Hi, our volcano scientists want a station that they can set down at an underwater vent field and leave there for six months. At the moment they see the vents for a few hours per dive and guess the rest. So: a battery-fed seabed observatory with a time-lapse camera and its lamp, a seismometer that levels itself, and three temperature wands for the vents. We'll build two a year. The first goes straight out on next season's cruise, so it has to be something that we can set right with hand tools on deck.

It works at 1,000 m. The ship lowers and recovers it on one crane wire, and in a swell that wire snatches: allow for twice the station's weight, up to 15 degrees off plumb. It may weigh 300 kg in air, but no more than 40 kg in the water, because the submersible has to shift it. We get 1.7 x 1.2 m of deck and 1.5 m of height. The main battery must come out on deck while the station stays standing and whole.

On the bottom the submersible does the setting up with one claw, which closes on anything up to 40 mm across. It must be able to aim the camera 40 degrees to either side and from level to 40 degrees down, pushing with no more than 100 N, and the aim has to stay put afterwards. One of the vents will be 1.5 m from the station. The ground is broken lava, so count on slopes of 25 degrees under the seismometer. Vent water is corrosive and reaches about 40 °C, and we want it measured to half a degree. Nothing may corrode to the point of leaking within the six months.

**Design reasoning**

**What 1,000 m and a crane wire ask for**

Two loads size most of this station. At 1,000 m the sea presses with 100 bar, or 10 MPa. On the wire, a station of about 270 kg snatched at twice its weight pulls with 2 x 267 x 9.81 = 5,240 N, up to 15 degrees off plumb. The 40 kg limit in water shapes the layout, because batteries, housings and a steel frame come to far more than that.

I put the electronics in two aluminium cylinders, 176 mm across and 600 long, and give camera and seismometer a housing each. All are 6061-T6 tube with plug-in closures, each sealed by two O-rings. The worst tube is the seismometer's drum, 212 across, where its bored seat leaves 10 mm of wall: 2 x 10 x 106² / (106² - 96²) = 111 MPa, against a yield near 275. Against buckling, even an endless tube of that wall stands 2 x 69,000 / 0.89 x (10 / 202)³ = 19 MPa. The closure screws sit outboard of the seals, in a slightly wider bore, so the rings never drag over a screw hole.

The main battery is two lead-acid blocks, which can be recharged on deck. A fifth dry housing for them, with the blocks end to end, needs a bore of about 237 mm. At the same proportions it adds some 35 kg of aluminium and shuts battery gas in with live contacts. So the blocks stand in a polyethylene box full of oil, under a rubber diaphragm that passes the sea's pressure on. The box needs no strength against depth, and its gas leaves by a valve at the diaphragm's highest point.

**Light in the water, steady on its feet**

Without a float the station would weigh about 125 kg in the sea. Glass spheres of 430 mm lift some 25 kg each, so I would need four, and they cover 0.86 m square, more than the frame. Five upright slabs of syntactic foam fit between the deck and the top rim instead. They hold 127 litres and lift 127 x (1.025 - 0.35) = 86 kg.

The battery hangs low between the legs, with a cylinder on each side under the deck and the float above. The camera stands on a mast at the left. Over the middle it would be in the way of the wire. Its overhang is answered by three lead bricks, 33 kg, at the rear right.

The legs stand between the cylinders, so their feet are only 436 mm apart over their outer edges. With drum and wands laid out, the remaining 32 kg act about 28 mm off the middle. On those feet alone 32 x 9.81 x 0.190 = 60 N m would tip the station. A push of 51 N does that at the tail lever's tip, 1.17 m up when the camera looks 45 degrees down, and the submersible may push with 100. So an arm of 40 x 20 tube under each leg carries an outer foot, and these measure 1.05 m over their outer edges, both ways: 32 x 9.81 x 0.497 / 1.17 = 133 N. If one arm had to bear all 32 kg, 369 mm out, it would bend its leg with 116 N m, or about 105 MPa. On deck the legs' own feet must bear the weight, so the station is never set down on timbers under the outer feet alone.

A four-legged sling would foul the camera, and would lie slack across everything after release. One rod through the float is cleaner. It turns in acetal bushes in a beam under the float and is steadied by a guide on the bridge above. The side pull is 5,240 x sin 15° = 1,360 N, acting 309 mm above the guide. On a 24 mm rod that would give about 309 MPa of bending and 11 of tension. Stowed, the station itself hangs some 5 degrees off plumb; if that adds to the wire's angle, 20 degrees give about 419 in all. Annealed 316 would yield, so the rod must be cold-drawn bar with a yield of 500 MPa; the model names only 316 so far. A margin of 1.2 is too thin to lift by, so the rod is 30 mm thick where it bends: (419 - 11) x (24 / 30)³ + 7 = 216 MPa. Only its foot is turned down to 20 mm, which keeps the hole in the beam small. The 60 x 30 x 4 beam, taken as simply supported, sees 128 MPa beside that hole.

**Aiming with a claw**

A motorised head would need power, seals and a controller for a job that the submersible does once. I use a plain pan and tilt. The mast pole turns in a split clamp, freed by a tommy screw, and a pin in a notch stops it at 45 degrees each way. The cradle tilts from level to 45 degrees down on an M12 pivot, and a second tommy screw locks it.

The camera must not drop when that lock is eased. Two phenolic linings under 255 N of disc springs, 77 mm from the pivot, hold 2 x 0.3 x 255 x 0.077 = 12 N m, against an estimated 8 N m at most from the camera in the sea. Raising it then takes (12 + 8) / 0.26 = 77 N on a 20 mm tail lever.

On deck, out of the water, the camera outweighs that drag. So a red webbing strap from the tail lever down to the bridge must hold it whenever the lock is eased there. The strap isn't in the model yet; it is to be packed with the station and comes off before launch.

**A seismometer that finds plumb**

Bolted to the frame, the geophones would record the float and cables moving in the current. They go in a drum that the submersible lays on the ground, on its own cable. Motors and tilt sensors could level them, but a pendulum in two gimbal rings needs neither. A solenoid lifts it 1 mm off a spherical seat, it swings plumb, and it is set down again. A 50 N spring cages it whenever the coil is off. Lifting takes that 50 N and about 15 N of weight, and the coil gives 90 N at 20 V. Each axis swings 30 degrees both ways.

The wands' tubes and tips are titanium, because warm chloride water attacks stainless steel in crevices. They flood, and only the thermistor is potted. For a lift they ride in three holsters on the left. The drum stands on end on the right, its pin in a socket, which keeps everything inside the deck space.

**Zinc and stainless**

The frame is welded 316 tube. Bolted metal to metal, it could use up the aluminium cylinders' zinc anodes. So each cylinder meets the frame only through polyethylene saddles and rubber-lined straps, with disc springs under the nuts to take up shrinkage at depth. Two anodes then feed one cylinder: 0.39 m² at 0.01 A/m² for 4,380 h is 17 Ah, and its steel fittings add at most 13, out of some 670.

**Two a year**

At this volume almost everything comes from stock: sawn tube, laser-cut plate, turned bar, milled or routed plastic. That asks for constant sections, simple folds and holes that a plain drill can reach. Bolts that cross the frame's thin tube get welded liners, so the tube isn't crushed. Only the diaphragm needs a mould, and its guard a simple form. Connectors, lamp, imager, recorder, geophones, solenoid and cells are bought. Cables end in wet-mate plugs with locking sleeves, and cleats keep pull off the plugs of the lamp, the drum and the wands.

The cage is welded first and takes its lead. The cylinders are strapped under the deck, then float, top frame and rod go on, and this upper half is lowered on the cage and screwed from below. The battery box slides in from the front like a drawer. Mast, cradle, drum, harness and wands follow, and the red enabling plug goes in last. For service, the battery's plug, the front ledge and four screws from below free the battery box, and the cables that hang in front are held aside.

**Against the brief**

- Depth, 1,000 m: the tubes are met by calculation. Every closed housing and the acrylic window are still to be pressure-tested.
- Snatch: met by calculation at the beam, with 128 MPa against some 205 for annealed 316, and at the rod, with 216 against 500 if it is cold-drawn. The bridge isn't shown to hold: at 15 degrees fore and aft the guide presses on it with 1,360 x 708 / 399 = 2,410 N, which over a simple span of 800 mm gives some 240 MPa beside the rod's 31 mm hole. It needs a wider bar before any lift: 60 x 20 x 2.5 tube would see some 104 MPa. Then the rest of the path, from the bridge to the ring's weld, is to be proof-loaded to twice the station's weight, pulled 20 degrees off plumb.
- Mass, 300 kg: met, at an estimated 267.
- Weight in water, 40 kg: an estimated 39, to be checked and trimmed in a tank. That leaves only 1. If the tank shows more than 40, the float must be 20 mm taller, the stanchions on it 20 mm shorter, and the compass bowl above it 10 mm shallower: 8 litres more lift 8 x (1.025 - 0.35) = 5 kg.
- Deck space, 1.7 x 1.2 m and 1.5 m high: met, about 1.45 x 1.05 m, with the camera facing left, and 1.30 m to the top of the rope terminal.
- Battery out with the station standing: met as drawn. The box's flange, 368 mm wide, passes between legs 371 mm apart, so the welded cage is to be gauged.
- Aim, 40 degrees: met, with 45 each way and 0 to 45 down. The push, in pan and in tilt, and the hold of the two locks are to be tested.
- Claw, 40 mm: met. The thickest grip is 33 mm over its rubber rings.
- Vent at 1.5 m: met by the longest lead, at about 1.65 m from the deck and 1.52 m from the nearest outer foot.
- Slope, 25 degrees: the travel is met, at 30, if the drum is laid on its feet, with its pin within 5 degrees of uppermost. A bare drum would roll on such a slope. Its axis lies 118 mm up, so it needs 118 x tan 30° = 68 mm of foot to each side, and its two polyethylene feet reach 80. The solenoid's lift is to be tested.
- Half a degree: the probes are good to 0.2. The whole chain is to be calibrated.
- Six months of power: at an estimated mean of 0.5 W it needs 2,190 Wh, and the cells hold 960 + 2 x 1,123 = 3,206 nominal. But the logger's own pack, which nothing else can use, only backs up its feed from the others. Their 2,083 would carry the whole load first, and fall 107 short. So the logger must draw on its own pack first, and how the 0.5 W divides is to be worked out. To be tested cold.
- Corrosion: met by calculation for the cylinders. Camera and drum each take up to 0.28 x 0.01 x 4,380 = 12 Ah, out of some 50 in their zinc; their steel fittings' share must be added up before release. Camera, drum and frame are to be inspected after the first deployment.
- Hand tools on deck: met for all that is screwed or plugged. Welded and glued joints need a workshop.

Some weak spots stay open. Stowed, the station hangs about 5 degrees off plumb, and its centre of buoyancy is less than 80 mm above its centre of mass. The ship has yet to say whether it can land it so; if not, the lead must be rearranged. With both gimbal axes at their ends the lift needs about 79 N, and a loaded lithium pack gives about 86. That is enough, but barely: if the lift fails its test, the coil must be stronger or the spring softer. The stowed drum touches the frame through its pin and spends its zinc, so it should be laid out within a day of landing, and its socket needs a wider bore with a flanged insulating sleeve, and a plastic tip on its screw.

design.py (build123d, millimetres) builds the pieces and their assembly, and ends with product, the parts list, where each made piece names the folder of its shop programs. Its other words: bodies: what moves as one, the first standing still; joins: how the copies of a body hold; joints: a tree, each at 0 in the pose drawn; after: joints that move first; holds_by: the pair that keeps a setting, or hand, or load; stops: copies that meet at the end of a range; springs: their two ends; cables: drawn only; order: each copy with the way it comes from, and how far; show: about six seconds of the product at work; slack: loose by nature, but captive; digs: goes into the ground; yearly: how many are made in a year; spec: the ratings, loads, sizes and flows of such a product; drives: what moves each axis. Part 1 of 5:

FILE: design.py
"""Ocean bottom observatory: a battery-fed seabed station with a time-lapse camera, a self-levelling seismometer and three temperature wands."""

from math import atan2, cos, degrees, hypot, radians, sin, sqrt, tan

from build123d import *


BASE = (Align.CENTER, Align.CENTER, Align.MIN)
HUNG = (Align.CENTER, Align.CENTER, Align.MAX)
SIDES = (-1, 1)

# ---------------------------------------------------------------- threads, seals and connectors
PORT = 12.7  # 1/2-20 UNF, the thread of subsea bulkhead connectors; each fitting has its own O-ring under its hexagon
PITCH = {3: 0.5, 4: 0.7, 5: 0.8, 6: 1, 8: 1.25, 10: 1.5, 12: 1.75, 16: 1.5, 18: 1, 20: 2.5, 25: 1, PORT: 1.27}
FINE = (PORT, 16, 18, 25)
CLEAR = {3: 3.4, 4: 4.5, 5: 5.5, 6: 6.6, 8: 9, 10: 11, 12: 13}
LINER_D, LINER_WALL = {6: 10, 8: 14, 10: 18, 12: 20}, {6: 1.5, 8: 2.5, 10: 3.5, 12: 3.5}  # tubes welded in where a bolt crosses a hollow section
LINER_PLAY, LINER_CHAMFER = 0.25, 1.25
FLOOD = 6  # every closed section floods through a hole, so that the sea cannot crush it
WASHER_T = {6: 1.6, 8: 1.6, 10: 2, 12: 2.5, 20: 3}
RUN_OUT = 3  # pitches of core hole under a blind thread
RELIEF = {4: 1.5, 12: 4.15, 16: 4.15, 25: 2}  # width of the groove between a stud's thread and its shoulder
MOUTH = 0.5  # lead-in of bores and bearing seats
EDGE_BREAK = 0.5  # chamfer on turned edges that a hand meets
POINT = 0.3  # height of a 118 degree drill point, in diameters
PORT_THREAD, PORT_STUD, PORT_HEX, PORT_NOSE_D, PORT_NOSE = 16, 12, 8, 12, 23
LONG_STUD, PORT_NUT = 19, 7  # in plastic, a longer stud and a nut hold the fitting
PLUG_D, PLUG_BORE, PLUG_H, BOOT_Z, BOOT_L = 21, 11.6, 46, 37, 55
COLLAR_D, COLLAR_TOP, PLUG_SHOULDER_D, PLUG_SHOULDER, PLUG_NECK_D = 18, 15, 17, 25, 14.5  # a sleeve, screwed on the bulkhead's collar, draws the plug's shoulder down
LOCK_SLEEVE_D, LOCK_SLEEVE_TOP = 23, 28
CORD, GROOVE_W, GROOVE_DEPTH = 3.5, 4.8, 2.8  # metric O-ring as a piston seal, squeezed by a fifth
SPIGOT, SPIGOT_PLAY, GROOVES = 38, 0.1, (23, 31)  # every closure, for 100 bar outside: H8/f7 spigot with two O-rings inboard of its screws
SEAT_L, SEAT_STEP, NOSE_L, NOSE_DROP = 41, 2, 3, 0.8  # bored seat in each tube's end, deep enough to clean up in drawn tube
PILOT_L, PILOT_STEP, PILOT_PLAY, LEAD_IN = 15, 1.5, 0.2, 4.5  # the screw holes lie in a wider bore that the O-rings pass untouched; the lead-in is behind them
PRY_W, PRY_DEPTH = 16, 3  # two notches in each tube's end, to lever its closure out
CAP_SCREWS, CAP_SCREW_Z, CAP_THREAD, SINK_D, SINK = 6, 10, 14.5, 15, 0.78
CAP_FLANGE, CAP_HOLLOW = 22, 15
BUTTON, BUTTON_STUD = (24, 30), 10  # zinc button anodes on camera and drum
LAND_D, LAND = 14, 0.5  # every anode sits on bare lands, spot-faced after anodising
TOOTH_WASHER, SUNK_WASHER = (6.4, 11, 0.7), (6.4, 11.8, 0.4)  # DIN 6798 A and V: they bond anode to cap, and cap to tube

# ---------------------------------------------------------------- frame
POST_X, POST_Y, POST_D, POST_Z, POST_TOP = 400, 300, 20, 211, 748
POST_STUD, POST_THREAD, BUMPER_STUD, BUMPER_D, BUMPER_H = 12, 42, 24, 40, 38
RAIL, DECK_Z, DECK_WALL, JOIST_H = 40, 395, 2.5, 30
RIM_Z, RIM_WALL, FLAT_TUBE = 670, 2.5, 20
RAIL_L, CROSS_L = 2 * POST_X + RAIL, 2 * POST_Y - RAIL
JOIST_TOP, DECK_TOP, RIM_TOP = DECK_Z + JOIST_H, DECK_Z + RAIL, RIM_Z + RAIL
LIFT_Y, BEAM_W, BEAM_WALL = -100, 60, 4
LEG_X, LEG, LEG_WALL, FOOT, FOOT_T = 198, 25, 2.5, 40, 5
FOOT_AT, ARM_HEEL = 505, 18  # an arm under each leg carries an outer foot against tipping; on deck the legs' own feet bear the weight
LUG_L, LUG_T, LUG_BOLT = 75, 10, 47
LEG_L = DECK_Z - LUG_T - FLAT_TUBE - FOOT_T
SILL_Z, SILL_H, SILL_WALL = 50, 15, 2
LEDGE_Z, LEDGE, LEDGE_T, LEDGE_L, LEDGE_BEVEL = 200, 30, 3, 464, 30
BEARER_T = 12
BRICK, BRICKS, BRICK_HOLE, TRIM_Y, TRIM_BAR_T = (100, 200, 50), 3, 60, 185, 5  # lead in the rear right corner offsets the camera, with the drum stowed or laid out
BRICK_INBOARD = 5  # the bricks are drilled off centre and lie inboard of their screws, clear of the rear strap
BRIDGE_Z, BRIDGE_OVER, STANCHION_D, STANCHION_X = 783, 45, 16, (180, 275)
BRIDGE_TOP = BRIDGE_Z + FLAT_TUBE
CLEAT, CLEAT_X, CLEAT_SCREW, CLEAT_BACK, CLEAT_PINCH = (44, 40), -105, 14, 5, 0.9  # each cleat pinches its cable by a tenth, and keeps all pull off the plug
LAMP_LEAD, DRUM_CABLE, WAND_LEAD, LEAD_CLEAT_Y = 7, 14, 6.35, 130
CLEAT_PAD = (44, 36, 6)
GUIDE, GUIDE_BOLT = (220, 60, 26), 80
BRIDGE_PIN = (10, 30)

# ---------------------------------------------------------------- float
SLABS, SLAB_T, FLOAT_TOP, SLAB_R = 5, 150, 722, 4
SLAB_H, REBATE = FLOAT_TOP - DECK_TOP, RAIL / 2 + 1
TIE_Y, TIE_Z, TIE_HOLE, TIE_L, TIE_WASHER = 130, 120, 14, 790, (37, 3)  # tie rods
BUTTONS_X, BUTTONS_Z, FLOAT_BUTTON = (-165, 212), 658, (16, 4)

# ---------------------------------------------------------------- lifting gear
ROD_D, ROD_Z, ROD_HOLE, JOURNAL_D, ROD_THREAD = 30, 360, 31, 20, 29
RING_Z, RING_R, RING_WIRE = 1108, 39, 18
ROD_SADDLE, ROD_SADDLE_W, ROD_BEVEL = 6, RING_WIRE + 0.2, 2  # the ring lies in a saddle with a bevelled rim, under a 6 mm TIG weld all round
BUSH_D, BUSH_L, BUSH_FLANGE_D, BUSH_FLANGE, SWIVEL_PLAY = 25, 14, 40, 5, 0.3
CASTLE, CASTLE_SLOT, NUT_PIN = (16, 22, 28), 4.5, (4, 30)  # DIN 935 M20: hexagon, overall, crown; a pin through crown and rod locks it
NUT_Z = DECK_Z - BUSH_FLANGE - SWIVEL_PLAY - WASHER_T[20]
NUT_PIN_Z = NUT_Z - CASTLE[0] - CASTLE_SLOT / 2
ROD_L, JOURNAL_L = RING_Z - RING_R - RING_WIRE / 2 + ROD_SADDLE - ROD_Z, JOIST_TOP + BUSH_FLANGE - ROD_Z
TERMINAL_D, TERMINAL_L, TERMINAL_PIN, FORK_W, FORK_L, TERMINAL_GROOVE = 40, 178, 13, RING_WIRE + 1, 44, 124
LINE_D, LINE_SOCKET = 10, 60
EYE, EYE_R, EYE_WIRE, LINE_END = (38, LIFT_Y, 1425), 22, 12, (115, LIFT_Y, 1586)

# ---------------------------------------------------------------- battery box
TUB_W, TUB_L, TUB_Y, TUB_Z, TUB_WALL = 316, 372, -124, 72, 10
FLANGE_Z, FLANGE_T, FLANGE_RIM, FLANGE_R = 238, 15, 26, 12
TUB_H = FLANGE_Z - TUB_Z - TUB_WALL
FLANGE_W, FLANGE_L = TUB_W + 2 * FLANGE_RIM, TUB_L + 2 * FLANGE_RIM
BEARER_X = LEG_X - LEG
RING_T, RING_ROOM = 8, 5  # steel rings under the flange and over the lid take the screws' pull
BEARER_Z = FLANGE_Z - RING_T - BEARER_T / 2
SIDE_BOLTS = [(side * BEARER_X, y) for side in SIDES for y in (-165, -55, 55, 165)]
BOX_SCREWS = [(side * BEARER_X, end * 110) for side in SIDES for end in SIDES]  # from below, through the bearers
END_BOLTS = [(x, side * (FLANGE_L / 2 - 11)) for side in SIDES for x in (-110, 0, 110)]
BATTERY, TERMINAL_X = (197, 165, 170), 75  # two blocks of 12 V 40 Ah
RISER, RISER_PITCH, RISER_Y = (14, 12), 30, -45  # each cell's valve gives way to an open riser, so that the oil bears on the acid and the case carries no pressure
BATTERY_ROOM, TAKE_UP, BATTERY_PAD = 6, 3, (190, 30, 3)  # for cases 2 mm off size either way
NEST_WEB, NEST_T, NEST_GRIP = 10, 8, 1  # the blocks' feet are pushed into a soft frame between chocks and walls
CHOCK_W, CHOCK_H, HOLD_DOWN_X = 36, 20, 120
CHOCK_X, BATTERY_PITCH = (BATTERY[0] + CHOCK_W) / 2 + NEST_WEB, BATTERY[1] + BATTERY_ROOM
FUSE, FUSE_Y = (20, 30, 12), 16  # in the link between the two blocks
TUB_PORTS = ((-122, 25), (122, -30))  # connector and fill valve in the back wall
BLADDER_RIM, BLADDER_T, SHOULDER_H, CROWN_H, CROWN, BLADDER_R = 5, 3, 44, 72, 60, 50  # the compensator's roof rises to its gas valve
BEAD_IN, BEAD_W, BEAD_H = 17, 5, 1.2  # only this bead is squeezed
RIM_STOP_D = 10  # a steel sleeve round each screw carries its pull past the plastic and the rubber
GUARD_T, GUARD_H, GUARD_R, GUARD_DRAFT, GUARD_EDGE, FLOOD_D = 4, 94, 24, 4, 14, 12
RIM_STOP_L = FLANGE_T + BLADDER_RIM + GUARD_T
FLOOD_HOLES = [(x, y) for x in (-90, -30, 30, 90) for y in (-100, 0, 100)]

# ---------------------------------------------------------------- pressure cylinders
CYL_X, CYL_Z, CYL_FRONT, CYL_D, CYL_L, TUBE_WALL = 300, 290, -425, 176, 600, 12
CYL_BORE, CYL_TUBE = CYL_D - 2 * (TUBE_WALL - SEAT_STEP), CYL_L - 2 * CAP_FLANGE
CAP_RIM, CAP_RECESS, CAP_HOLLOW_D, PORT_R = 9, 10, 128, 52
CAP_FLOOR = CAP_FLANGE - CAP_RECESS
ANODE_R, ANODE_CORNER, ANODE_T, ANODE_HOLE, ANODE_THREAD = 48, 14, 12, 30, 14
BAR_ANGLE, BAR_W, BAR_T, BAR_SCREW, BAR_SPAN, BAR_H, BAR_THREAD, STRIP_T = 150, 20, 3, 66, 108, 32, 11, 2
SADDLE_Y, SADDLE_T, SADDLE_H, SADDLE_W, STRAP_BOLT, STRAP_GAP = (-160, 90), 30, 47, 232, 102, 1.5  # the gap over the straps' ears stays open
STRAP_LINER_T, STRAP_LINER_LEG = 2, 50  # rubber in each strap insulates the aluminium cylinder and its anodes from the stainless frame
STRAP_SPRINGS = (8.2, 16, 10)  # thirteen in series under each strap nut, drawn down to this height: they keep the strap tight when the tube shrinks at depth
RACK_T, RACK_L, RACK_W, RACK_Z, RACK_NECK, RACK_LIP, RACK_SCREW = 3, 470, 116, -25, 76, 18, 24
RACK_EAR, RACK_RELIEF, RACK_VENT, DISC_T, DISC_WAY = 20, 24, 14, 12, 24
DISC_D, DISC_RING, DISC_GROOVE = 149, (143, 5), 6  # a soft ring centres the disc in the tube's unmachined bore
DISC_THREAD, DISC_SOCKET, DISC_PLUG = 16, (20, 4), (18, 16)  # the rear cap's leads plug in at the disc, a finger's length inside the tube
SLACK_R, SLACK_END = (34, 40, 46), 580  # a coil in the rear cap's leads lets it stand off while they are plugged in
BOARD, BOARD_X, BOARD_T, BOARD_INSET, STANDOFF, STANDOFF_D = (130, 96), 100, 1.6, 6, 10, 4.2
PACK, PACK_X, PACK_SCREWS = (270, 102, 68), 315, (220, 70)

# ---------------------------------------------------------------- mast and cradle
MAST_X, MAST_Y, POLE_D, POLE_WALL, POLE_TOP = -438, -228, 48, 4, 868
STEP, STEP_SOCKET, STEP_BOLT, STEP_SHIFT = (108, 92, 44), 36, 28, 6
POLE_Z = JOIST_TOP + STEP[2] - STEP_SOCKET
CLAMP_L, CLAMP_T, CLAMP_BOLT, CLAMP_GAP = 92, 27, 33, 2
CLAMP_CAP_T, CLAMP_WASHER, PAN_STUD = 40, (8.4, 24, 2), 90
GRUB_Z, GRUB_L = (750, 802), 10  # two set screws take up the sleeve's play on the pole
SLEEVE_D, SLEEVE_WALL, SLEEVE_Z, SLEEVE_TOP, HOLE_Z, HOLE_PITCH, HOLE_ROWS = 60, 5.5, 740, 872, 760, 28, 4
PIVOT_Z, HEAD_W, HEAD_BASE, HEAD_R, PIVOT_BORE = 907, 76, 64, 20, 16
PIVOT_BUSH_L, PIVOT_FLANGE_D, PIVOT_FLANGE, PIVOT_PLAY = 20, 26, 1.5, 0.5
CHEEK_Y, QUADRANT_T = HEAD_W / 2 + PIVOT_FLANGE + PIVOT_PLAY, 6
LOCK_R, LOCK_SLOT, BOSS_D, BOSS_SPIGOT_D, BOSS_SPIGOT = 105, 8.4, 20, 14, 5
DRAG_R, DRAG_OVER, DRAG_D, DRAG_T = 77, 2, 24, 2  # two lined faces under 255 N hold 12 N m, against the camera's 8 N m in the sea, so that it stays when its lock is eased
DISC_SPRINGS = (8.2, 16, 5.1)  # six in series, 6.3 free
TILT, TILT_RANGE, PAN = 25, (0, 45), 45  # degrees down, as set and from end to end
PAN_PIN, PAN_PIN_SEAT, PAN_NOTCH = (12, 70), 11.97, 14  # a dowel through the pole swings in a notch of the step, whose flanks stop it
PAN_PIN_Z = STEP_SOCKET - PAN_NOTCH / 2
QUADRANT_FRONT, QUADRANT_DROP, QUADRANT_HEEL, QUADRANT_BACK = 192, 154, 30, 66
PIVOT_ALONG, PIVOT_BELOW = 274, 120  # the tilt axis, from the hood's face and from the camera's axis
CRADLE_FROM, CRADLE_L, CRADLE_W, CRADLE_H, CRADLE_T, CRADLE_BELOW, BOLT_WAY = 70, 324, 220, 35, 4, 90, 28
WEB = PIVOT_BELOW - CRADLE_BELOW - CRADLE_T  # from the tilt axis up to the cradle's underside
HANDLE_D, HANDLE_L, HANDLE_ALONG, HANDLE_PAD = 14, 151, 322, (40, 5)
LEVER_D, LEVER_LEGS, LEVER_BEND, LEVER_R = 20, (100, 180), 45, 50  # the submersible aims the camera by this tail lever on the far side
LEVER_FROM, LEVER_BELOW, LEVER_RISE = 300, 22, 35
BANDS, BAND_W, BAND_BOLT, REST_H, REST_W = (110, 275, 380), 25, 96, 24, 212
BAND_LINER_T, BAND_LINER_LEG = 2, 20  # rubber under each band
BAND_SPRINGS = (6.2, 12.5, 2.7)  # four in series under each band screw, 3.4 free: they keep 140 of their 200 N when the barrel shrinks at 100 bar
BAND_BOSS, BAND_BOSS_BELOW = (22, 40, 10), 10
CRADLE_NOTCHES, CRADLE_NOTCH, CRADLE_DRAIN = (82, 130, 352), (8, 12), 190
LAMP_D, LAMP_L, LAMP_FROM, LAMP_Y, LAMP_BELOW = 40, 150, 85, -160, 38  # so far out that the hood shades none of the view from 0.5 m on
LAMP_CLAMP_AT, LAMP_CLAMP_T, LAMP_RING, LAMP_SCREWS, LAMP_SLIT, LAMP_EAR = 165, 14, 8, (-94, -78), 4, (26, 42)

# ---------------------------------------------------------------- camera
HOOD_D, HOOD_L, HOOD_SCREW, HOOD_THREAD = 200, 55, 28, 11.5
PORT_CAP_D, PORT_CAP_L, CAMERA_HOLLOW_D, CAMERA_PORT_Z, CAMERA_PORT_TURN, SPOT_D = 176, 65, 96, 15, 75, 24
CAMERA_ANODE_TURN = 150  # on the far side
BARREL_D, BARREL_WALL, BARREL_FROM, BARREL_L = 164, 11, 85, 335
BARREL_BORE = BARREL_D - 2 * (BARREL_WALL - SEAT_STEP)
BELT_D, BELT_PLAY = 170, 0.5  # a raised belt between the two rear bands: its shoulders meet bands and rests, so that the camera cannot slide either way
BELT = (BELT_D, BANDS[1] + BAND_W / 2 + BELT_PLAY - BARREL_FROM, BANDS[2] - BAND_W / 2 - BELT_PLAY - BARREL_FROM)
DOME_R, DOME_SKIRT, DOME_HOLLOW, DOME_FLAT = 80, 14, 60, 20
WINDOW_D, WINDOW_CLEAR, WINDOW_RIM = 130, 70, 11  # 90 degree cone
WINDOW_T = WINDOW_RIM + (WINDOW_D - WINDOW_CLEAR) / 2
WINDOW_SETBACK = 1.5  # the seat runs on past the window's inner face and bears it as it sinks at depth, after ASME PVHO-1
WINDOW_LEAD = (1, 3)  # width and depth of the lead-in, whose mouth is wider than the window's O-ring
RETAINER_D, RETAINER_BORE, RETAINER_T, RETAINER_SCREW = 172, 116, 5, 77
SLED_L, SLED_W, SLED_Z, SLED_R, SLED_SCREW, SLED_LIP, LENS_HOLE = 250, 90, -35, 66, 59, 16, 48
SLED_WAY, GROMMET = (-31, 22), (6, 12, 14)  # bore, groove and lips
IMAGER, IMAGER_X, LENS_D, LENS_L, RECORDER, RECORDER_X, UNIT_SCREW = (76, 70, 70), 60, 44, 66, (66, 76, 60), 140, 22
SMALL_BOARD, CAMERA_BOARD_X = (62, 72), 215

# ---------------------------------------------------------------- keyed headers on the boards: x, y and turn
HEADERS = {
    "power": {"supply": (55, 20, 90), "enable": (55, 0, 90), "pack": (55, -20, 90), "charge": (34, 39, 0), "lamp lead": (-56, -23, 90), "camera lead": (-56, 0, 90), "power link": (-56, 23, 90)},
    "logger": {"logger link": (-56, 0, 90), "drum lead": (-28, -40, 0), "service": (-28, 40, 0), "wand 1": (56, 20, 90), "wand 2": (56, 0, 90), "wand 3": (56, -20, 90), "pack": (36, -40, 0)},
    "camera": {"camera": (0, -29, 0), "imager": (-24, 10, 90), "recorder": (-24, -10, 90)},
    "preamp": {"drum": (-24, 0, 90), "vertical": (-9, 29, 0), "across": (9, 29, 0), "along": (0, -29, 0), "solenoid": (24, 0, 90)},
}
HEADER_H = 9

# ---------------------------------------------------------------- seismometer
DRUM_AT, DRUM_TURN, DRUM_D, DRUM_L, DRUM_HOLLOW_D, DRUM_RECESS = (-715, -320), 28, 212, 260, 172, 8
DRUM_BORE, DRUM_TUBE = DRUM_D - 2 * (TUBE_WALL - SEAT_STEP), DRUM_L - 2 * CAP_FLANGE
DRUM_FLOOR = CAP_FLANGE - DRUM_RECESS
DRUM_FOOT, DRUM_SOLE, DRUM_FOOT_Z, DRUM_FOOT_SINK, DRUM_FOOT_THREAD = (160, 36), 12, 8, 7, 13  # width and height; the sole's thickness under the drum
DRUM_VENT, DRUM_ANODE, PAD_T = (-40, 30), (-72, 16), 3
DRUM_BAG = 55  # the desiccant lies this far below the axis, clear of the preamplifier's plugs and leads
DRUM_PORT_R, DRUM_PORT_TURN = 78, 240  # midway between two closure screws
STOW_Z, STOW_D, STOW_L, STOW_THREAD, STOW_STUD = 58, 20, 143, 16, 20
STOW_NECK = (122, 12, 15)  # middle, width and diameter of the neck behind its knob
STOW_KEEPER = STOW_NECK[0] + STOW_NECK[1] / 2 - 8 / 2 - 0.5  # the socket's keeper enters that neck, at whatever angle the pin has seated
SOCKET_AT, SOCKET_D, SOCKET_WALL, SOCKET_L, SOCKET_TOP, SOCKET_ARM = (482, 35), 32, 5.5, 145, 450, (126, 56, 10)  # the drum rides here, pin down, opposite the camera and with open water above it
DRUM_GUIDE, DRUM_GUIDE_CONE, DRUM_GUIDE_PLAY = (30, 45), (14, 20), 1.5  # one on each side of the drum keeps it from swinging on its pin
DRUM_GUIDE_Y = round(sqrt(((DRUM_D + DRUM_GUIDE[0]) / 2 + DRUM_GUIDE_PLAY) ** 2 - STOW_Z ** 2))
GIMBAL_Z, SWING, LIFT, SEAT_R = 40, 30, 1, 94
SEAT, SEAT_SCREW, SEAT_SCREW_Z, SEAT_Z = (122, 112, 32), 40, 10, -60
CHEEK_T, CHEEK_EAR, CHEEK_SCREW, CHEEK_TOP, PREAMP_Z, SPACER = 12, 80, 68, 77, 46, 5
CHEEK_WINDOW = (58, 42, 38)  # the pendulum swings into it: middle radius, width, degrees each way
OUTER, INNER = (118, 76, 20), 48
BEARING, BEARING_LAND, BEARING_BORE, BEARING_SEAT, BEARING_RELIEF = (6, 13, 5), 8.2, 12.99, 8.5, 10
PIVOT_HEAD, JOURNAL, PIVOT_JOURNAL, PIVOT_THREAD, END_PLAY = (8, 3), 5.98, 10.6, 7, 0.1  # the bearings slide on the pivot screws, with end play under each head
STOP_PIN, STOP_ARM, PIN_PRESS = (6, 24), 30, 0.02
GUIDE_PIN, GUIDE_X, SOLENOID_SCREW, SOLENOID = 4, -16, 18, (40, 32)
STEM_D, STEM_THREAD, STEM_HOLE, BOB_PILOT = 10, 8, 10.2, 2
BOB_TOP, BOB_NECK_D, BOB_D, BOB_FOOT_D, BOB_CAP_T, BOB_SCREW = -18, 50, 66, 28, 6, 18
BOB_WAIST, BOB_SHOULDER, BOB_HEEL = -42, -54, -86
GEOPHONE, GEOPHONE_BORE, WELL, LEVEL_Z, CROSS_Y, BLIND_Y = (25.4, 33), 25.5, 38, -71, 15, 0
BOB_FLAT, ALONG_X, ACROSS_Y = 24.2, 1, -2  # the flat balances the bob; the level geophones slide 2 mm either way to trim it
SPRING_D, SPRING_WIRE, SPRING_COILS, SPRING_FREE, SPRING_L = 16, 1.5, 3.5, 25.5, 15  # 50 N on the seat cage the pendulum, however the drum lies
SPRING_SEAT_D, SPRING_SEAT = SPRING_D + 1, SPRING_L + BOB_TOP + BOB_CAP_T + OUTER[2] / 2
OUTER_WINDOW = ((BOB_NECK_D + OUTER[2] * sin(radians(SWING))) / cos(radians(SWING)), INNER + 4)  # its ends stop the pendulum's neck

# ---------------------------------------------------------------- wands and top fittings
WAND_D, WAND_WALL, WAND_TUBE, TIP_POINT, WAND_FLOOD_Z = 28, 2, 480, 2, 30
TIP_L, TIP_SPIGOT, TIP_THREAD, TIP_BORE, TIP_WELL, TIP_CUP = 60, 12, 25, 7, 52, (14, 20)
GRIP_D, GRIP_L, GRIP_SPIGOT, GRIP_BORE, GRIP_RINGS, GRIP_RING_W = 32, 110, 20, 10.5, (25, 62), 10
WAND_L = TIP_L + WAND_TUBE + GRIP_L
WANDS = (((-2037, 714), 19, 30), ((-1465, 163), -35, 36), ((-898, -47), -46, 61))  # where each is pushed between the rocks, its bearing and its slope
HOLSTER_Y, HOLSTER_PLATE, HOLSTER_X, HOLSTER_BOLT, HOLSTER_D, HOLSTER_WALL, HOLSTER_L = 235, (190, 60, 20), (48, 94, 140), 17, 40, 4, 170
HOLSTER_PLUG_T, HOLSTER_DRAIN = 12, 10  # the wands ride down in three holsters
KEEPER, KEEPER_SCREWS, KEEPER_T, KEEPER_HOLE, KEEPER_PLATE_T, KEEPER_PLATE_HOLE = (140, 56), (120, 44), 3, 26, 2, 36  # a rubber lip holds each with some 30 N
COMPASS_X, COMPASS_OUT, COMPASS_D, COMPASS_UP, COMPASS_DOWN, CAPSULE, COMPASS_BOLT = 305, 64, 100, 13, 55, (60, 30), 25
HORN_D, HORN_LEGS, HORN_BEND, HORN_R, HORN_AT, HORN_SLOPE, HORN_TURN = 16, (90, 128, 80), 128, 32, (22, 620), 52, 36
HORN_TWIST, HORN_KEEPER, HORN_KEEPER_HOLE, HORN_KEEPER_BACK = 52, (30, 40, 3), 15, 12  # its end turns up as a hook, shut by a rubber strap: width, pull tab, thickness
MARKER, MARKER_X = (56, 40, 50), 430


# ================================================================ features that many pieces share
def half_section(points):
    """The section of a turned piece: corners (r, z); a third number is the radius of the arc that leads there."""
    with BuildSketch(Plane.XZ) as section:
        with BuildLine():
            for start, end in zip(points, points[1:] + points[:1]):
                RadiusArc(start[:2], end[:2], end[2]) if len(end) == 3 else Line(start[:2], end[:2])
        make_face()
    return section.sketch


def core(size):
    """The tap drill of a thread."""
    return round((size - PITCH[size]) * 20 + 0.01) / 20


def tapped(size, depth):
    """A blind thread, with its core hole and the drill's point under it."""
    r, bottom = core(size) / 2, -depth - RUN_OUT * PITCH[size]
    with BuildPart() as hole:
        revolve(half_section([(0, 0), (size / 2, 0), (size / 2, -depth), (r, -depth), (r, bottom), (0, bottom - 2 * POINT * r)]), Axis.Z)
    return hole.part


def drilled(d, depth):
    """A blind hole that ends in the drill's point."""
    with BuildPart() as hole:
        revolve(half_section([(0, 0), (d / 2, 0), (d / 2, -depth), (0, -depth - POINT * d)]), Axis.Z)
    return hole.part


def port(depth):
    """A 1/2-20 UNF connector port with the way for its leads."""
    with BuildPart() as hole:
        Cylinder(PORT / 2, PORT_THREAD, align=HUNG)
        Cylinder(core(PORT) / 2, depth, align=HUNG)
    return hole.part


def sunk(wall):
    """The countersunk hole of a radial M6 screw."""
    r = CLEAR[6] / 2
    with BuildPart() as hole:
        revolve(half_section([(0, 1), (SINK_D / 2 + 1, 1), (r, r - SINK_D / 2), (r, -wall - 1), (0, -wall - 1)]), Axis.Z)
    return hole.part


def cut_lead_in(d):
    """The chamfer at the mouth of a bore."""
    Cone(d / 2 - MOUTH, d / 2 + MOUTH, 2 * MOUTH, align=HUNG, mode=Mode.SUBTRACT)


def cut_anode_seat(d, size, depth):
    """A bare land round a blind thread."""
    Cylinder(d / 2, 2 * LAND + 1, align=BASE, mode=Mode.SUBTRACT)
    add(tapped(size, depth), mode=Mode.SUBTRACT)


def radial(r, z, count=CAP_SCREWS, start=30):
    """Places evenly round the Z axis, each with its own Z pointing outward."""
    return [Rot(0, 0, start + k * 360 / count) * Pos(r, 0, z) * Rot(0, 90, 0) for k in range(count)]


def circle_of(r, z, count, start=0):
    """Upright places evenly round the Z axis."""
    return [Rot(0, 0, start + k * 360 / count) * Pos(r, 0, z) for k in range(count)]


def corners(length, width, x=0):
    return [(x + i * length / 2, j * width / 2) for i in SIDES for j in SIDES]


def board_holes(size, x=0):
    return corners(size[0] - 2 * BOARD_INSET, size[1] - 2 * BOARD_INSET, x)


def box_section(width, height, wall):
    """Square or rectangular tube, across X."""
    with BuildSketch(Plane.YZ) as section:
        RectangleRounded(width, height, wall)
        Rectangle(width - 2 * wall, height - 2 * wall, mode=Mode.SUBTRACT)
    return section.sketch


def cut_for_liners(size, length, places):
    """Holes with a weld chamfer in both faces; the welds are dressed flush."""
    r = (LINER_D[size] + LINER_PLAY) / 2
    with Locations(*[place * Rot(turn, 0, 0) * Pos(0, 0, length / 2) for place in places for turn in (0, 180)]):
        CounterSinkHole(r, r + LINER_CHAMFER, length / 2, counter_sink_angle=90)


def liner(size, length):
    with BuildPart() as tube:
        extrude(tube_section(LINER_D[size], LINER_WALL[size]), length / 2, both=True)
    return tube.part


def tapped_liner(size, length):
    with BuildPart() as bar:
        Cylinder(LINER_D[size] / 2, length)
        Hole(size / 2)
    return bar.part


def tube_section(d, wall):
    with BuildSketch() as section:
        Circle(d / 2)
        Circle(d / 2 - wall, mode=Mode.SUBTRACT)
    return section.sketch


def strip(start, run, t, plane=Plane.XZ):
    """The edge of a bent strip. Its middle line leaves start to the right; run holds straights and (angle, inside radius) bends."""
    at, heading = Vector(*start), Vector(1, 0)
    with BuildSketch(plane) as edge:
        with BuildLine():
            for move in run:
                step = JernArc(at, heading, move[1] + t / 2, move[0]) if isinstance(move, tuple) else Line(at, at + heading * move)
                at, heading = step @ 1, step % 1
        trace(line_width=t)
    return edge.sketch


def hat(span, height, reach, t):
    """A hat-shaped strip that stands on its ears: outside span and height, and how far each ear reaches from the middle."""
    ear, leg = reach - span / 2 - t, height - 4 * t
    return strip((-reach, t / 2), [ear, (90, t), leg, (-90, t), span - 4 * t, (-90, t), leg, (90, t), ear], t)


def hoop(d, drop, reach):
    """A strap half round a tube whose axis is the origin; its ears lie drop below that axis."""
    ear, leg = reach - d / 2 - 2 * STRIP_T, drop - 2 * STRIP_T
    return strip((-reach, STRIP_T / 2 - drop), [ear, (90, STRIP_T), leg, (-180, d / 2), leg, (90, STRIP_T), ear], STRIP_T)


def hoop_liner(d, width, t, leg):
    """A rubber strip half round a tube whose axis is the origin; its straight ends point along -X."""
    with BuildPart() as lining:
        extrude(strip((-leg, (d + t) / 2), [leg, (-180, d / 2), leg], t), width / 2, both=True)
    return lining.part


def spigot(bore):
    """The corners of a closure's spigot, from its inner end over the pilot up to the shoulder at z = 0."""
    r, pilot = (bore - SPIGOT_PLAY) / 2, (bore - PILOT_PLAY) / 2 + PILOT_STEP
    return [(r - NOSE_DROP, -SPIGOT), (r, NOSE_L - SPIGOT), (r, -PILOT_L - 1), (pilot, MOUTH - PILOT_L), (pilot, 0)]


def seal_groove(bore):
    with BuildPart() as groove:
        extrude(tube_section(bore + 2, GROOVE_DEPTH + 1), GROOVE_W / 2, both=True)
    return groove.part


def cut_closure(bore):
    """The two seal grooves and the six radial threads of a spigot."""
    with Locations(*[(0, 0, -z) for z in GROOVES]):
        add(seal_groove(bore), mode=Mode.SUBTRACT)
    with Locations(*radial(bore / 2 + PILOT_STEP, -CAP_SCREW_Z)):
        add(tapped(6, CAP_THREAD), mode=Mode.SUBTRACT)


def housing_section(d, wall, length, belt=None):
    """A pressure tube with a bored seat in each end. A belt is a raised length of it: diameter, from and to; such a tube is turned outside, with its edges broken."""
    raw, seat = d / 2 - wall, d / 2 - wall + SEAT_STEP
    pilot = seat + PILOT_STEP
    end = [(raw, SEAT_L + SEAT_STEP), (seat, SEAT_L), (seat, PILOT_L + LEAD_IN), (pilot, PILOT_L), (pilot, MOUTH), (pilot + MOUTH, 0), (d / 2, 0)]
    raised = []
    if belt:
        r, start, stop = belt[0] / 2, *belt[1:]
        end[-1:] = [(d / 2 - EDGE_BREAK, 0), (d / 2, EDGE_BREAK)]
        raised = [(d / 2, start), (r - EDGE_BREAK, start), (r, start + EDGE_BREAK), (r, stop - EDGE_BREAK), (r - EDGE_BREAK, stop), (d / 2, stop)]
    return end + raised + [(r, length - z) for r, z in reversed(end)]


def housing(d, wall, length, belt=None):
    with BuildPart() as tube:
        revolve(half_section(housing_section(d, wall, length, belt)), Axis.Z)
        with Locations(*radial(d / 2, CAP_SCREW_Z), *radial(d / 2, length - CAP_SCREW_Z)):
            add(sunk(wall), mode=Mode.SUBTRACT)
        with BuildSketch(Plane.YZ):
            with Locations((0, 0), (0, length)):
                SlotOverall(PRY_W, 2 * PRY_DEPTH)
        extrude(amount=d / 2, both=True, mode=Mode.SUBTRACT)
    return tube.part


def cap_section(d, bore, hollow_d, floor):
    """A flat closure, 35 or more thick, with a guard rim round its outer face."""
    r, inner = d / 2, CAP_HOLLOW - SPIGOT
    return [(0, inner), (hollow_d / 2, inner), (hollow_d / 2, -SPIGOT), *spigot(bore), (r, 0), (r, CAP_FLANGE - 1.5), (r - 1.5, CAP_FLANGE),
            (r - CAP_RIM + EDGE_BREAK, CAP_FLANGE), (r - CAP_RIM, CAP_FLANGE - EDGE_BREAK), (r - CAP_RIM, floor), (0, floor)]


def bush_section(bore, d, length, flange_d, flange):
    """A flanged bush, 0.05 tight in its seat; the flange stands on z = 0."""
    r = d / 2 + 0.025
    return [(bore / 2, -length), (r - 0.5, -length), (r, 1 - length), (r, 0), (flange_d / 2, 0), (flange_d / 2, flange), (bore / 2, flange)]


def stud_end(size, z, way):
    """The chamfered end of a threaded stud, from the axis outward; way points into the stud."""
    lead = 0.7 * PITCH[size]
    return [(0, z), (size / 2 - lead, z), (size / 2, z + way * lead)]


def relief_d(size):
    return round(size - 1.4 * PITCH[size], 1)


def cut_relief(size, z):
    """The groove under a shoulder at z in which a stud's thread ends."""
    extrude(Pos(0, 0, z) * tube_section(size, (size - relief_d(size)) / 2), -RELIEF[size], mode=Mode.SUBTRACT)


# ================================================================ cage
def make_leg():
    with BuildPart() as leg:
        extrude(box_section(LEG, LEG, LEG_WALL), LEG_L / 2, both=True)
    return leg.part


def make_foot():
    with BuildPart() as foot:
        with BuildSketch():
            RectangleRounded(FOOT, FOOT, 6)
            Circle(5, mode=Mode.SUBTRACT)  # the leg floods through it
        extrude(amount=FOOT_T)
    return foot.part


def make_foot_arm():  # lies under a leg and reaches out to its outer foot
    with BuildPart() as arm:
        extrude(Pos(-ARM_HEEL, 0) * box_section(RAIL, FLAT_TUBE, RIM_WALL), ARM_HEEL + hypot(FOOT_AT - LEG_X, FOOT_AT - POST_Y), dir=(1, 0, 0))
        Hole(5)  # over the hole in the leg's own foot
    return arm.part


def make_leg_lug():  # caps a leg and takes the bolt from the deck
    with BuildPart() as lug:
        with Locations((LUG_L / 2 - LEG / 2, 0)):
            Box(LUG_L, LEG, LUG_T)
        with Locations((LUG_BOLT, 0)):
            Hole(CLEAR[10] / 2)
    return lug.part


def sill(length, bolts=()):
    with BuildPart() as bar:
        extrude(box_section(LEG, SILL_H, SILL_WALL), length / 2, both=True)
        with GridLocations(length - 50, 0, 2, 1):
            Hole(FLOOD / 2)
        if bolts:
            cut_for_liners(8, SILL_H, bolts)
    return bar.part


def make_cross_sill():
    return sill(2 * LEG_X - LEG)


SILL_BOLTS = [Pos(TRIM_Y + side * BRICK_HOLE, 0) for side in SIDES]


def make_side_sill():
    return sill(2 * POST_Y - LEG, SILL_BOLTS)


def make_sill_liner():
    return liner(8, SILL_H)


def trim_block(width, height, inboard=0):
    with BuildPart() as block:
        with Locations((-inboard, 0)):
            Box(width, BRICK[1], height, align=BASE)
        with GridLocations(0, 2 * BRICK_HOLE, 1, 2):
            Hole(CLEAR[8] / 2)
    return block.part


def make_trim_bar():  # spreads the screws' pull over the lead
    return trim_block(LEG, TRIM_BAR_T)


BEARER_L = 2 * POST_Y + LEG


def make_box_bearer():  # the battery box slides in on two of these like a drawer
    with BuildPart() as bearer:
        Box(BEARER_L, LEG, BEARER_T)
        with Locations(*[(TUB_Y + y, 0) for x, y in BOX_SCREWS if x > 0]):
            Hole(CLEAR[6] / 2)
        with Locations(*radial(BEARER_L / 2, 0, 2, 0)):
            add(tapped(6, 15), mode=Mode.SUBTRACT)
    return bearer.part


LEDGE_SCREWS = [Pos(side * BEARER_X, LEDGE_T, BEARER_Z - LEDGE_Z) * Rot(-90, 0, 0) for side in SIDES]


def make_ledge():  # screwed to the bearers' ends; the front one comes off to let the battery box out
    with BuildPart() as ledge:
        with BuildSketch(Plane.YZ):
            Rectangle(LEDGE, LEDGE_T, align=Align.MIN)
            Rectangle(LEDGE_T, LEDGE, align=Align.MIN)
        extrude(amount=LEDGE_L / 2, both=True)
        with BuildSketch(Plane.XZ):
            Trapezoid(LEDGE_L, LEDGE, 90 - LEDGE_BEVEL, align=(Align.CENTER, Align.MIN))
        extrude(amount=-LEDGE, mode=Mode.INTERSECT)
        with Locations(*LEDGE_SCREWS):
            Hole(CLEAR[6] / 2)
    return ledge.part


# ================================================================ battery box, welded from polyethylene sheet
def make_tub_floor():
    with BuildPart() as floor:
        Box(TUB_L, TUB_W, TUB_WALL)
    return floor.part


def make_tub_side():
    with BuildPart() as side:
        Box(TUB_L - 2 * TUB_WALL, TUB_H, TUB_WALL)
    return side.part


def make_tub_front():
    with BuildPart() as front:
        Box(TUB_W, TUB_H, TUB_WALL)
    return front.part


def make_tub_back():
    with BuildPart() as back:
        Box(TUB_W, TUB_H, TUB_WALL)
        with Locations(*TUB_PORTS):
            Hole(CLEAR[12] / 2)
    return back.part


def flange_outline():
    with BuildSketch() as outline:
        RectangleRounded(FLANGE_W, FLANGE_L, FLANGE_R)
    return outline.sketch


RIM_STOP_HOLE = RIM_STOP_D + 0.2


def cut_flange_bolts(d=RIM_STOP_HOLE):
    with Locations(*SIDE_BOLTS, *END_BOLTS):
        Hole(d / 2)


def flange_ring(t, width, length, r, hole):
    with BuildPart() as ring:
        extrude(flange_outline(), t)
        with BuildSketch():
            RectangleRounded(width, length, r)
        extrude(amount=t, mode=Mode.SUBTRACT)
        cut_flange_bolts(hole)
    return ring.part


def make_tub_flange():
    return flange_ring(FLANGE_T, TUB_W - 2 * TUB_WALL, TUB_L - 2 * TUB_WALL, 7, RIM_STOP_HOLE)


def make_clamp_plate():
    return flange_ring(RING_T, TUB_W + RING_ROOM, TUB_L + RING_ROOM, GUARD_R + RING_ROOM / 2, CLEAR[6])


def make_nut_ring():
    with BuildPart() as ring:
        add(flange_ring(RING_T, TUB_W + RING_ROOM, TUB_L + RING_ROOM, RING_ROOM / 2, 6))
        with Locations(*BOX_SCREWS):
            Hole(6 / 2)
    return ring.part


def make_battery_chock():
    with BuildPart() as chock:
        Box(TUB_L - 2 * TUB_WALL - 2 * BATTERY_ROOM, CHOCK_W, CHOCK_H)
        with GridLocations(BATTERY_PITCH, 0, 2, 1):
            with Locations((0, HOLD_DOWN_X - CHOCK_X)):
                Hole(6 / 2)
    return chock.part


def make_battery_strap():
    height = BATTERY[2] + BATTERY_PAD[2] + STRIP_T - CHOCK_H - TAKE_UP
    with BuildPart() as strap:
        extrude(hat(BATTERY[0] + BATTERY_ROOM + 2 * STRIP_T, height, HOLD_DOWN_X + 12, STRIP_T), BATTERY_PAD[1] / 2, both=True)
        with GridLocations(2 * HOLD_DOWN_X, 0, 2, 1):
            Hole(CLEAR[6] / 2)
    return strap.part


def make_battery_pad():
    with BuildPart() as pad:
        Box(*BATTERY_PAD, align=BASE)
    return pad.part


def make_battery_nest():
    with BuildPart() as nest:
        with BuildSketch():
            RectangleRounded(BATTERY[0] + 2 * NEST_WEB, TUB_L - 2 * TUB_WALL, 5)
            with GridLocations(0, BATTERY_PITCH, 1, 2):
                RectangleRounded(BATTERY[0] - NEST_GRIP, BATTERY[1] - NEST_GRIP, 5, mode=Mode.SUBTRACT)
        extrude(amount=NEST_T)
    return nest.part


def bladder_body(inset):
    """The compensator's skin, inset from its outside: a drafted wall under a hipped roof that the sea presses flat."""
    width, length, draft = TUB_W - 2 * TUB_WALL, TUB_L - 2 * TUB_WALL, 3
    levels = ((0, inset), (SHOULDER_H - 8, inset + draft), (SHOULDER_H - inset, inset + draft + 8))
    with BuildPart() as body:
        for z, step in levels:
            with BuildSketch(Plane.XY.offset(z)):
                RectangleRounded(width - 2 * step, length - 2 * step, BLADDER_R - step)
        with BuildSketch(Plane.XY.offset(CROWN_H - inset)):
            RectangleRounded(CROWN, CROWN, CROWN / 3)
        loft(ruled=True)
    return body.part


def bladder_bead():
    with BuildPart() as bead:
        for step, taper, mode in ((BEAD_IN, 30, Mode.ADD), (BEAD_IN + BEAD_W, -30, Mode.SUBTRACT)):
            with BuildSketch():
                RectangleRounded(FLANGE_W - 2 * step, FLANGE_L - 2 * step, FLANGE_RIM + 4 - step)
            extrude(amount=-BEAD_H, taper=taper, mode=mode)
    return bead.part

def make_bladder():
    with BuildPart() as bladder:
        extrude(flange_outline(), BLADDER_RIM)
        add(bladder_body(0))
        add(bladder_body(BLADDER_T), mode=Mode.SUBTRACT)
        add(bladder_bead())
        cut_flange_bolts()
        Hole(PORT / 2)
    return bladder.part


def guard_body(inset):
    with BuildPart() as body:
        with BuildSketch():
            RectangleRounded(TUB_W - 2 * inset, TUB_L - 2 * inset, GUARD_R - inset)
        extrude(amount=GUARD_H - inset, taper=GUARD_DRAFT)
        fillet(body.edges().group_by(Axis.Z)[-1], GUARD_EDGE - inset)
    return body.part


def make_bladder_guard():
    with BuildPart() as guard:
        extrude(flange_outline(), GUARD_T)
        add(guard_body(0))
        fillet(guard.faces().filter_by(Plane.XY).sort_by(Axis.Z)[1].inner_wires()[0].edges(), 2)
        add(guard_body(GUARD_T), mode=Mode.SUBTRACT)
        cut_flange_bolts()
        with Locations(*FLOOD_HOLES):
            Hole(FLOOD_D / 2)  # the sea presses on the bladder through these
        Hole(FLOOD_D / 2)  # the gas valve vents through this one when the bladder lifts it against the roof
    return guard.part


# ================================================================ deck
CLEAT_SEAT = Pos(CLEAT_X, -RAIL / 2 - CLEAT_PAD[2]) * Rot(90, 0, 0)
LEAD_CLEAT_SEAT = Pos(-POST_X, LEAD_CLEAT_Y, DECK_Z + JOIST_H / 2) * Rot(0, 0, -90) * Pos(-CLEAT_X, 0) * CLEAT_SEAT


def make_deck_rail():
    with BuildPart() as rail:
        extrude(box_section(RAIL, RAIL, DECK_WALL), RAIL_L / 2, both=True)
        with GridLocations(2 * POST_X, 0, 2, 1):
            Hole(POST_D / 2 + 0.125)
    return rail.part


def make_cleat_pad():
    with BuildPart() as pad:
        Box(*CLEAT_PAD, align=HUNG)
        with GridLocations(0, 2 * CLEAT_SCREW, 1, 2):
            Hole(4 / 2)
    return pad.part


def cleat_t(d):
    return d + CLEAT_BACK


def cleat(d, count=1):
    """A block with a way for so many cables side by side."""
    with BuildPart() as block:
        with BuildSketch():
            RectangleRounded(*CLEAT, 6)
        extrude(amount=cleat_t(d))
        Box(CLEAT[0], count * d, CLEAT_PINCH * d, align=BASE, mode=Mode.SUBTRACT)
        with GridLocations(0, 2 * CLEAT_SCREW, 1, 2):
            Hole(CLEAR[4] / 2)
    return block.part


def make_cable_cleat():
    return cleat(LAMP_LEAD)


def make_drum_cleat():
    return cleat(DRUM_CABLE)


def make_lead_cleat():
    return cleat(WAND_LEAD, len(WANDS))


DRUM_GUIDES = [Pos(0, side * DRUM_GUIDE_Y) for side in SIDES]


def make_socket_arm():
    with BuildPart() as arm:
        with BuildSketch() as outline:
            with Locations((POST_X - RAIL / 2 - SOCKET_AT[0] + SOCKET_ARM[0] / 2, 0)):
                RectangleRounded(*SOCKET_ARM[:2], 4)
            SlotCenterToCenter(2 * DRUM_GUIDE_Y, DRUM_GUIDE[0], rotation=90)
            fillet([v for v in outline.vertices() if abs(abs(v.X) - DRUM_GUIDE[0] / 2) < 0.01 and abs(v.Y) < SOCKET_ARM[1]], 4)
            Circle(SOCKET_D / 2 + 0.15, mode=Mode.SUBTRACT)
            with Locations(*DRUM_GUIDES):
                Circle(CLEAR[8] / 2, mode=Mode.SUBTRACT)
        extrude(amount=SOCKET_ARM[2])
    return arm.part


DRUM_GUIDE_SECTION = [(0, 0), (DRUM_GUIDE[0] / 2, 0), (DRUM_GUIDE[0] / 2, DRUM_GUIDE[1] - DRUM_GUIDE_CONE[1]), (DRUM_GUIDE_CONE[0] / 2, DRUM_GUIDE[1]), (0, DRUM_GUIDE[1])]
DRUM_GUIDE_THREAD = 22


def make_drum_guide():
    with BuildPart() as guide:
        revolve(half_section(DRUM_GUIDE_SECTION), Axis.Z)
        with Locations(Rot(180, 0, 0)):
            add(tapped(8, DRUM_GUIDE_THREAD), mode=Mode.SUBTRACT)
    return guide.part


SOCKET_KEEPER = radial(SOCKET_D / 2, -STOW_KEEPER, 1, 0)[0]


def make_drum_socket():  # a tommy screw through its wall tightens on the stowing pin's neck, and is run home while the socket is empty
    with BuildPart() as socket:
        extrude(tube_section(SOCKET_D, SOCKET_WALL), -SOCKET_L)
        with Locations(SOCKET_KEEPER):
            Cylinder(8 / 2, SOCKET_D / 2, align=HUNG, mode=Mode.SUBTRACT)
    return socket.part


DECK_SIDE_BOLTS = ([Pos(y, CYL_X + STRAP_BOLT - POST_X) for y in SADDLE_Y]
                   + [Pos(y + side * span, 0) for y, span in ((MAST_Y, STEP_BOLT), (HOLSTER_Y, HOLSTER_BOLT)) for side in SIDES])
JOIST_STRAP_BOLTS, JOIST_CAGE_BOLTS = [Pos(y, CYL_X - STRAP_BOLT - LEG_X) for y in SADDLE_Y], [Pos(side * (POST_Y - LUG_BOLT), 0) for side in SIDES]


def make_deck_side():  # drilled alike on both sides, so that mast and holsters fit either
    with BuildPart() as rail:
        extrude(box_section(RAIL, JOIST_H, DECK_WALL), CROSS_L / 2, both=True)
        cut_for_liners(8, JOIST_H, DECK_SIDE_BOLTS)
        Hole(FLOOD / 2)
    return rail.part


def make_deck_joist():
    with BuildPart() as joist:
        extrude(box_section(RAIL, JOIST_H, DECK_WALL), CROSS_L / 2, both=True)
        cut_for_liners(8, JOIST_H, JOIST_STRAP_BOLTS)
        cut_for_liners(10, JOIST_H, JOIST_CAGE_BOLTS)
        Hole(FLOOD / 2)
    return joist.part


def make_deck_liner():
    return liner(8, JOIST_H)


def make_joist_liner():  # tapped, so that the cage is screwed on from below
    return tapped_liner(10, JOIST_H)


def make_lifting_beam():  # takes the rod's pull into the frame
    with BuildPart() as beam:
        extrude(box_section(BEAM_W, JOIST_H, BEAM_WALL), LEG_X - RAIL / 2, both=True)
        Hole(BUSH_D / 2)
        with GridLocations(280, 0, 2, 1):
            Hole(FLOOD / 2)
    return beam.part


POST_L = RIM_Z - POST_Z
POST_SECTION = [*stud_end(POST_STUD, -BUMPER_STUD, 1), (POST_STUD / 2, 0), (POST_D / 2, 0), (POST_D / 2, POST_L), (POST_STUD / 2, POST_L),
                *stud_end(POST_STUD, POST_TOP - POST_Z, -1)[::-1]]


def make_post():
    with BuildPart() as post:
        revolve(half_section(POST_SECTION), Axis.Z)
        cut_relief(POST_STUD, 0)
    return post.part


BUMPER_SECTION = [(0, -BUMPER_H), (BUMPER_D / 2 - 3, -BUMPER_H), (BUMPER_D / 2, 3 - BUMPER_H), (BUMPER_D / 2, -12), (BUMPER_D / 2 - 7, 0), (0, 0)]


def make_bumper():
    with BuildPart() as bumper:
        revolve(half_section(BUMPER_SECTION), Axis.Z)
        add(tapped(POST_STUD, BUMPER_STUD + 3), mode=Mode.SUBTRACT)
    return bumper.part


SWIVEL_BUSH_SECTION = bush_section(JOURNAL_D + 0.2, BUSH_D, BUSH_L, BUSH_FLANGE_D, BUSH_FLANGE)


def make_swivel_bush():
    with BuildPart() as bush:
        revolve(half_section(SWIVEL_BUSH_SECTION), Axis.Z)
    return bush.part


KEEPER_HOLES = corners(*KEEPER_SCREWS, HOLSTER_X[1])


def make_holster_plate():
    with BuildPart() as plate:
        with BuildSketch():
            with Locations((HOLSTER_PLATE[0] / 2 - RAIL / 2, 0)):
                RectangleRounded(*HOLSTER_PLATE[:2], 8)
        extrude(amount=HOLSTER_PLATE[2])
        with Locations(*[(x, 0) for x in HOLSTER_X]):
            Hole(HOLSTER_D / 2 + 0.05)
        with GridLocations(0, 2 * HOLSTER_BOLT, 1, 2):
            Hole(CLEAR[8] / 2)
        with Locations(*KEEPER_HOLES):
            Hole(4 / 2)
    return plate.part


def keeper(t, hole):
    with BuildPart() as sheet:
        with BuildSketch():
            with Locations((HOLSTER_X[1], 0)):
                RectangleRounded(*KEEPER, 6)
            with Locations(*[(x, 0) for x in HOLSTER_X]):
                Circle(hole / 2, mode=Mode.SUBTRACT)
            with Locations(*KEEPER_HOLES):
                Circle(CLEAR[4] / 2, mode=Mode.SUBTRACT)
        extrude(amount=t)
    return sheet.part


def make_wand_keeper():
    return keeper(KEEPER_T, KEEPER_HOLE)


def make_keeper_plate():
    return keeper(KEEPER_PLATE_T, KEEPER_PLATE_HOLE)


def make_holster():
    with BuildPart() as holster:
        extrude(tube_section(HOLSTER_D, HOLSTER_WALL), HOLSTER_L)
    return holster.part


HOLSTER_PLUG_R = HOLSTER_D / 2 - HOLSTER_WALL - 0.05
HOLSTER_PLUG_SECTION = [(HOLSTER_DRAIN / 2, 0), (HOLSTER_PLUG_R, 0), (HOLSTER_PLUG_R, HOLSTER_PLUG_T - 1), (HOLSTER_PLUG_R - 1, HOLSTER_PLUG_T), (HOLSTER_DRAIN / 2, HOLSTER_PLUG_T)]


def make_holster_plug():  # the wand's point sits in its drain hole
    with BuildPart() as plug:
        revolve(half_section(HOLSTER_PLUG_SECTION), Axis.Z)
    return plug.part


# ================================================================ pressure cylinders
def make_pressure_tube():
    return housing(CYL_D, TUBE_WALL, CYL_TUBE)


END_CAP_SECTION = cap_section(CYL_D, CYL_BORE, CAP_HOLLOW_D, CAP_FLOOR)
CAP_PORTS = circle_of(PORT_R, CAP_FLOOR, 3)
ANODE_SCREWS = circle_of(ANODE_R, CAP_FLOOR - LAND, 3, 60)
CAP_INSIDE = Pos(0, 0, CAP_HOLLOW - SPIGOT) * Rot(180, 0, 0)


def make_end_cap():
    with BuildPart() as cap:
        revolve(half_section(END_CAP_SECTION), Axis.Z)
        cut_closure(CYL_BORE)
        with Locations(*CAP_PORTS, (0, 0, CAP_FLOOR)):
            add(port(SPIGOT + 1), mode=Mode.SUBTRACT)
        with Locations(*ANODE_SCREWS):
            cut_anode_seat(LAND_D, 6, ANODE_THREAD)
        with Locations(*circle_of(BAR_SCREW, CAP_FLOOR, 2, BAR_ANGLE)):
            add(tapped(6, BAR_THREAD), mode=Mode.SUBTRACT)
        with Locations(*[CAP_INSIDE * Pos(side * RACK_SCREW, 0) for side in SIDES]):
            add(tapped(5, 11), mode=Mode.SUBTRACT)
    return cap.part


def make_anode():
    with BuildPart() as anode:
        with BuildSketch():
            RegularPolygon(ANODE_R, 3, rotation=60)
            offset(amount=ANODE_CORNER)
            Circle(ANODE_HOLE / 2, mode=Mode.SUBTRACT)
        extrude(amount=ANODE_T)
        with Locations(*ANODE_SCREWS):
            Hole(CLEAR[6] / 2)
    return anode.part


def make_guard_bar():
    with BuildPart() as bar:
        extrude(hat(BAR_SPAN, BAR_H, BAR_SCREW + 9, BAR_T), BAR_W / 2, both=True)
        with GridLocations(2 * BAR_SCREW, 0, 2, 1):
            Hole(CLEAR[6] / 2)
    return bar.part


def rest(width, height, t, d, axis_z, bolt_x, size):
    """A block that stands on z = 0 and carries a tube along Y."""
    with BuildPart() as block:
        with BuildSketch(Plane.XZ):
            Rectangle(width, height, align=(Align.CENTER, Align.MIN))
            with Locations((0, axis_z)):
                Circle(d / 2, mode=Mode.SUBTRACT)
        extrude(amount=t / 2, both=True)
        with GridLocations(2 * bolt_x, 0, 2, 1):
            Hole(CLEAR[size] / 2)
    return block.part


STRAP_DROP, BAND_DROP = DECK_Z - CYL_Z - SADDLE_H - STRAP_GAP, CRADLE_BELOW - REST_H - STRAP_GAP


def make_saddle():
    return rest(SADDLE_W, SADDLE_H, SADDLE_T, CYL_D, DECK_Z - CYL_Z, STRAP_BOLT, 8)


def make_strap():
    with BuildPart() as strap:
        extrude(hoop(CYL_D + 2 * STRAP_LINER_T, STRAP_DROP, SADDLE_W / 2), SADDLE_T / 2, both=True)
        with GridLocations(2 * STRAP_BOLT, 0, 2, 1):
            Hole(CLEAR[8] / 2)
    return strap.part


def make_strap_liner():
    return hoop_liner(CYL_D, SADDLE_T, STRAP_LINER_T, STRAP_LINER_LEG)


def cut_tray_lips(start, end, width, z, lip):
    """Folds a tray's long edges down between start and end."""
    t = RACK_T
    edge = strip((0, z - t / 2), [width / 2 - 2 * t, (-90, t), lip - 2 * t], t, Plane.YZ.offset(start))
    extrude(edge, end - start, dir=(1, 0, 0))
    extrude(mirror(edge, Plane.XZ, mode=Mode.PRIVATE), end - start, dir=(1, 0, 0))


def make_rack():
    t, rise = RACK_T, RACK_EAR - RACK_Z - RACK_T
    with BuildPart() as rack:
        ends = strip((RACK_L / 2, RACK_Z - t / 2), [RACK_L / 2 - 2 * t, (90, t), rise], t)
        extrude(ends, RACK_NECK / 2, both=True)
        mirror(about=Plane.YZ.offset(RACK_L / 2))
        cut_tray_lips(RACK_RELIEF, RACK_L - RACK_RELIEF, RACK_W, RACK_Z, RACK_LIP)
        with Locations(*board_holes(BOARD, BOARD_X)):
            Hole(STANDOFF_D / 2)
        with Locations(*corners(*PACK_SCREWS, PACK_X)):
            Hole(CLEAR[4] / 2)
        with Locations(Plane.YZ):
            Hole(RACK_VENT / 2)
            with GridLocations(2 * RACK_SCREW, 0, 2, 1):
                Hole(CLEAR[5] / 2)
    return rack.part


DISC_SECTION = [(0, 0), (DISC_D / 2, 0), (DISC_D / 2, DISC_T - 1), (DISC_D / 2 - 1, DISC_T), (0, DISC_T)]


def make_rack_disc():  # steadies the rack's far end in the tube
    with BuildPart() as disc:
        revolve(half_section(DISC_SECTION), Axis.Z)
        extrude(Pos(0, 0, DISC_T / 2) * tube_section(DISC_D, (DISC_D - DISC_RING[0]) / 2), DISC_GROOVE / 2, both=True, mode=Mode.SUBTRACT)
        Hole(DISC_THREAD / 2)
        with PolarLocations(PORT_R, 2, 90):
            Hole(DISC_WAY / 2)
        with GridLocations(2 * RACK_SCREW, 0, 2, 1):
            Hole(5 / 2)
    return disc.part
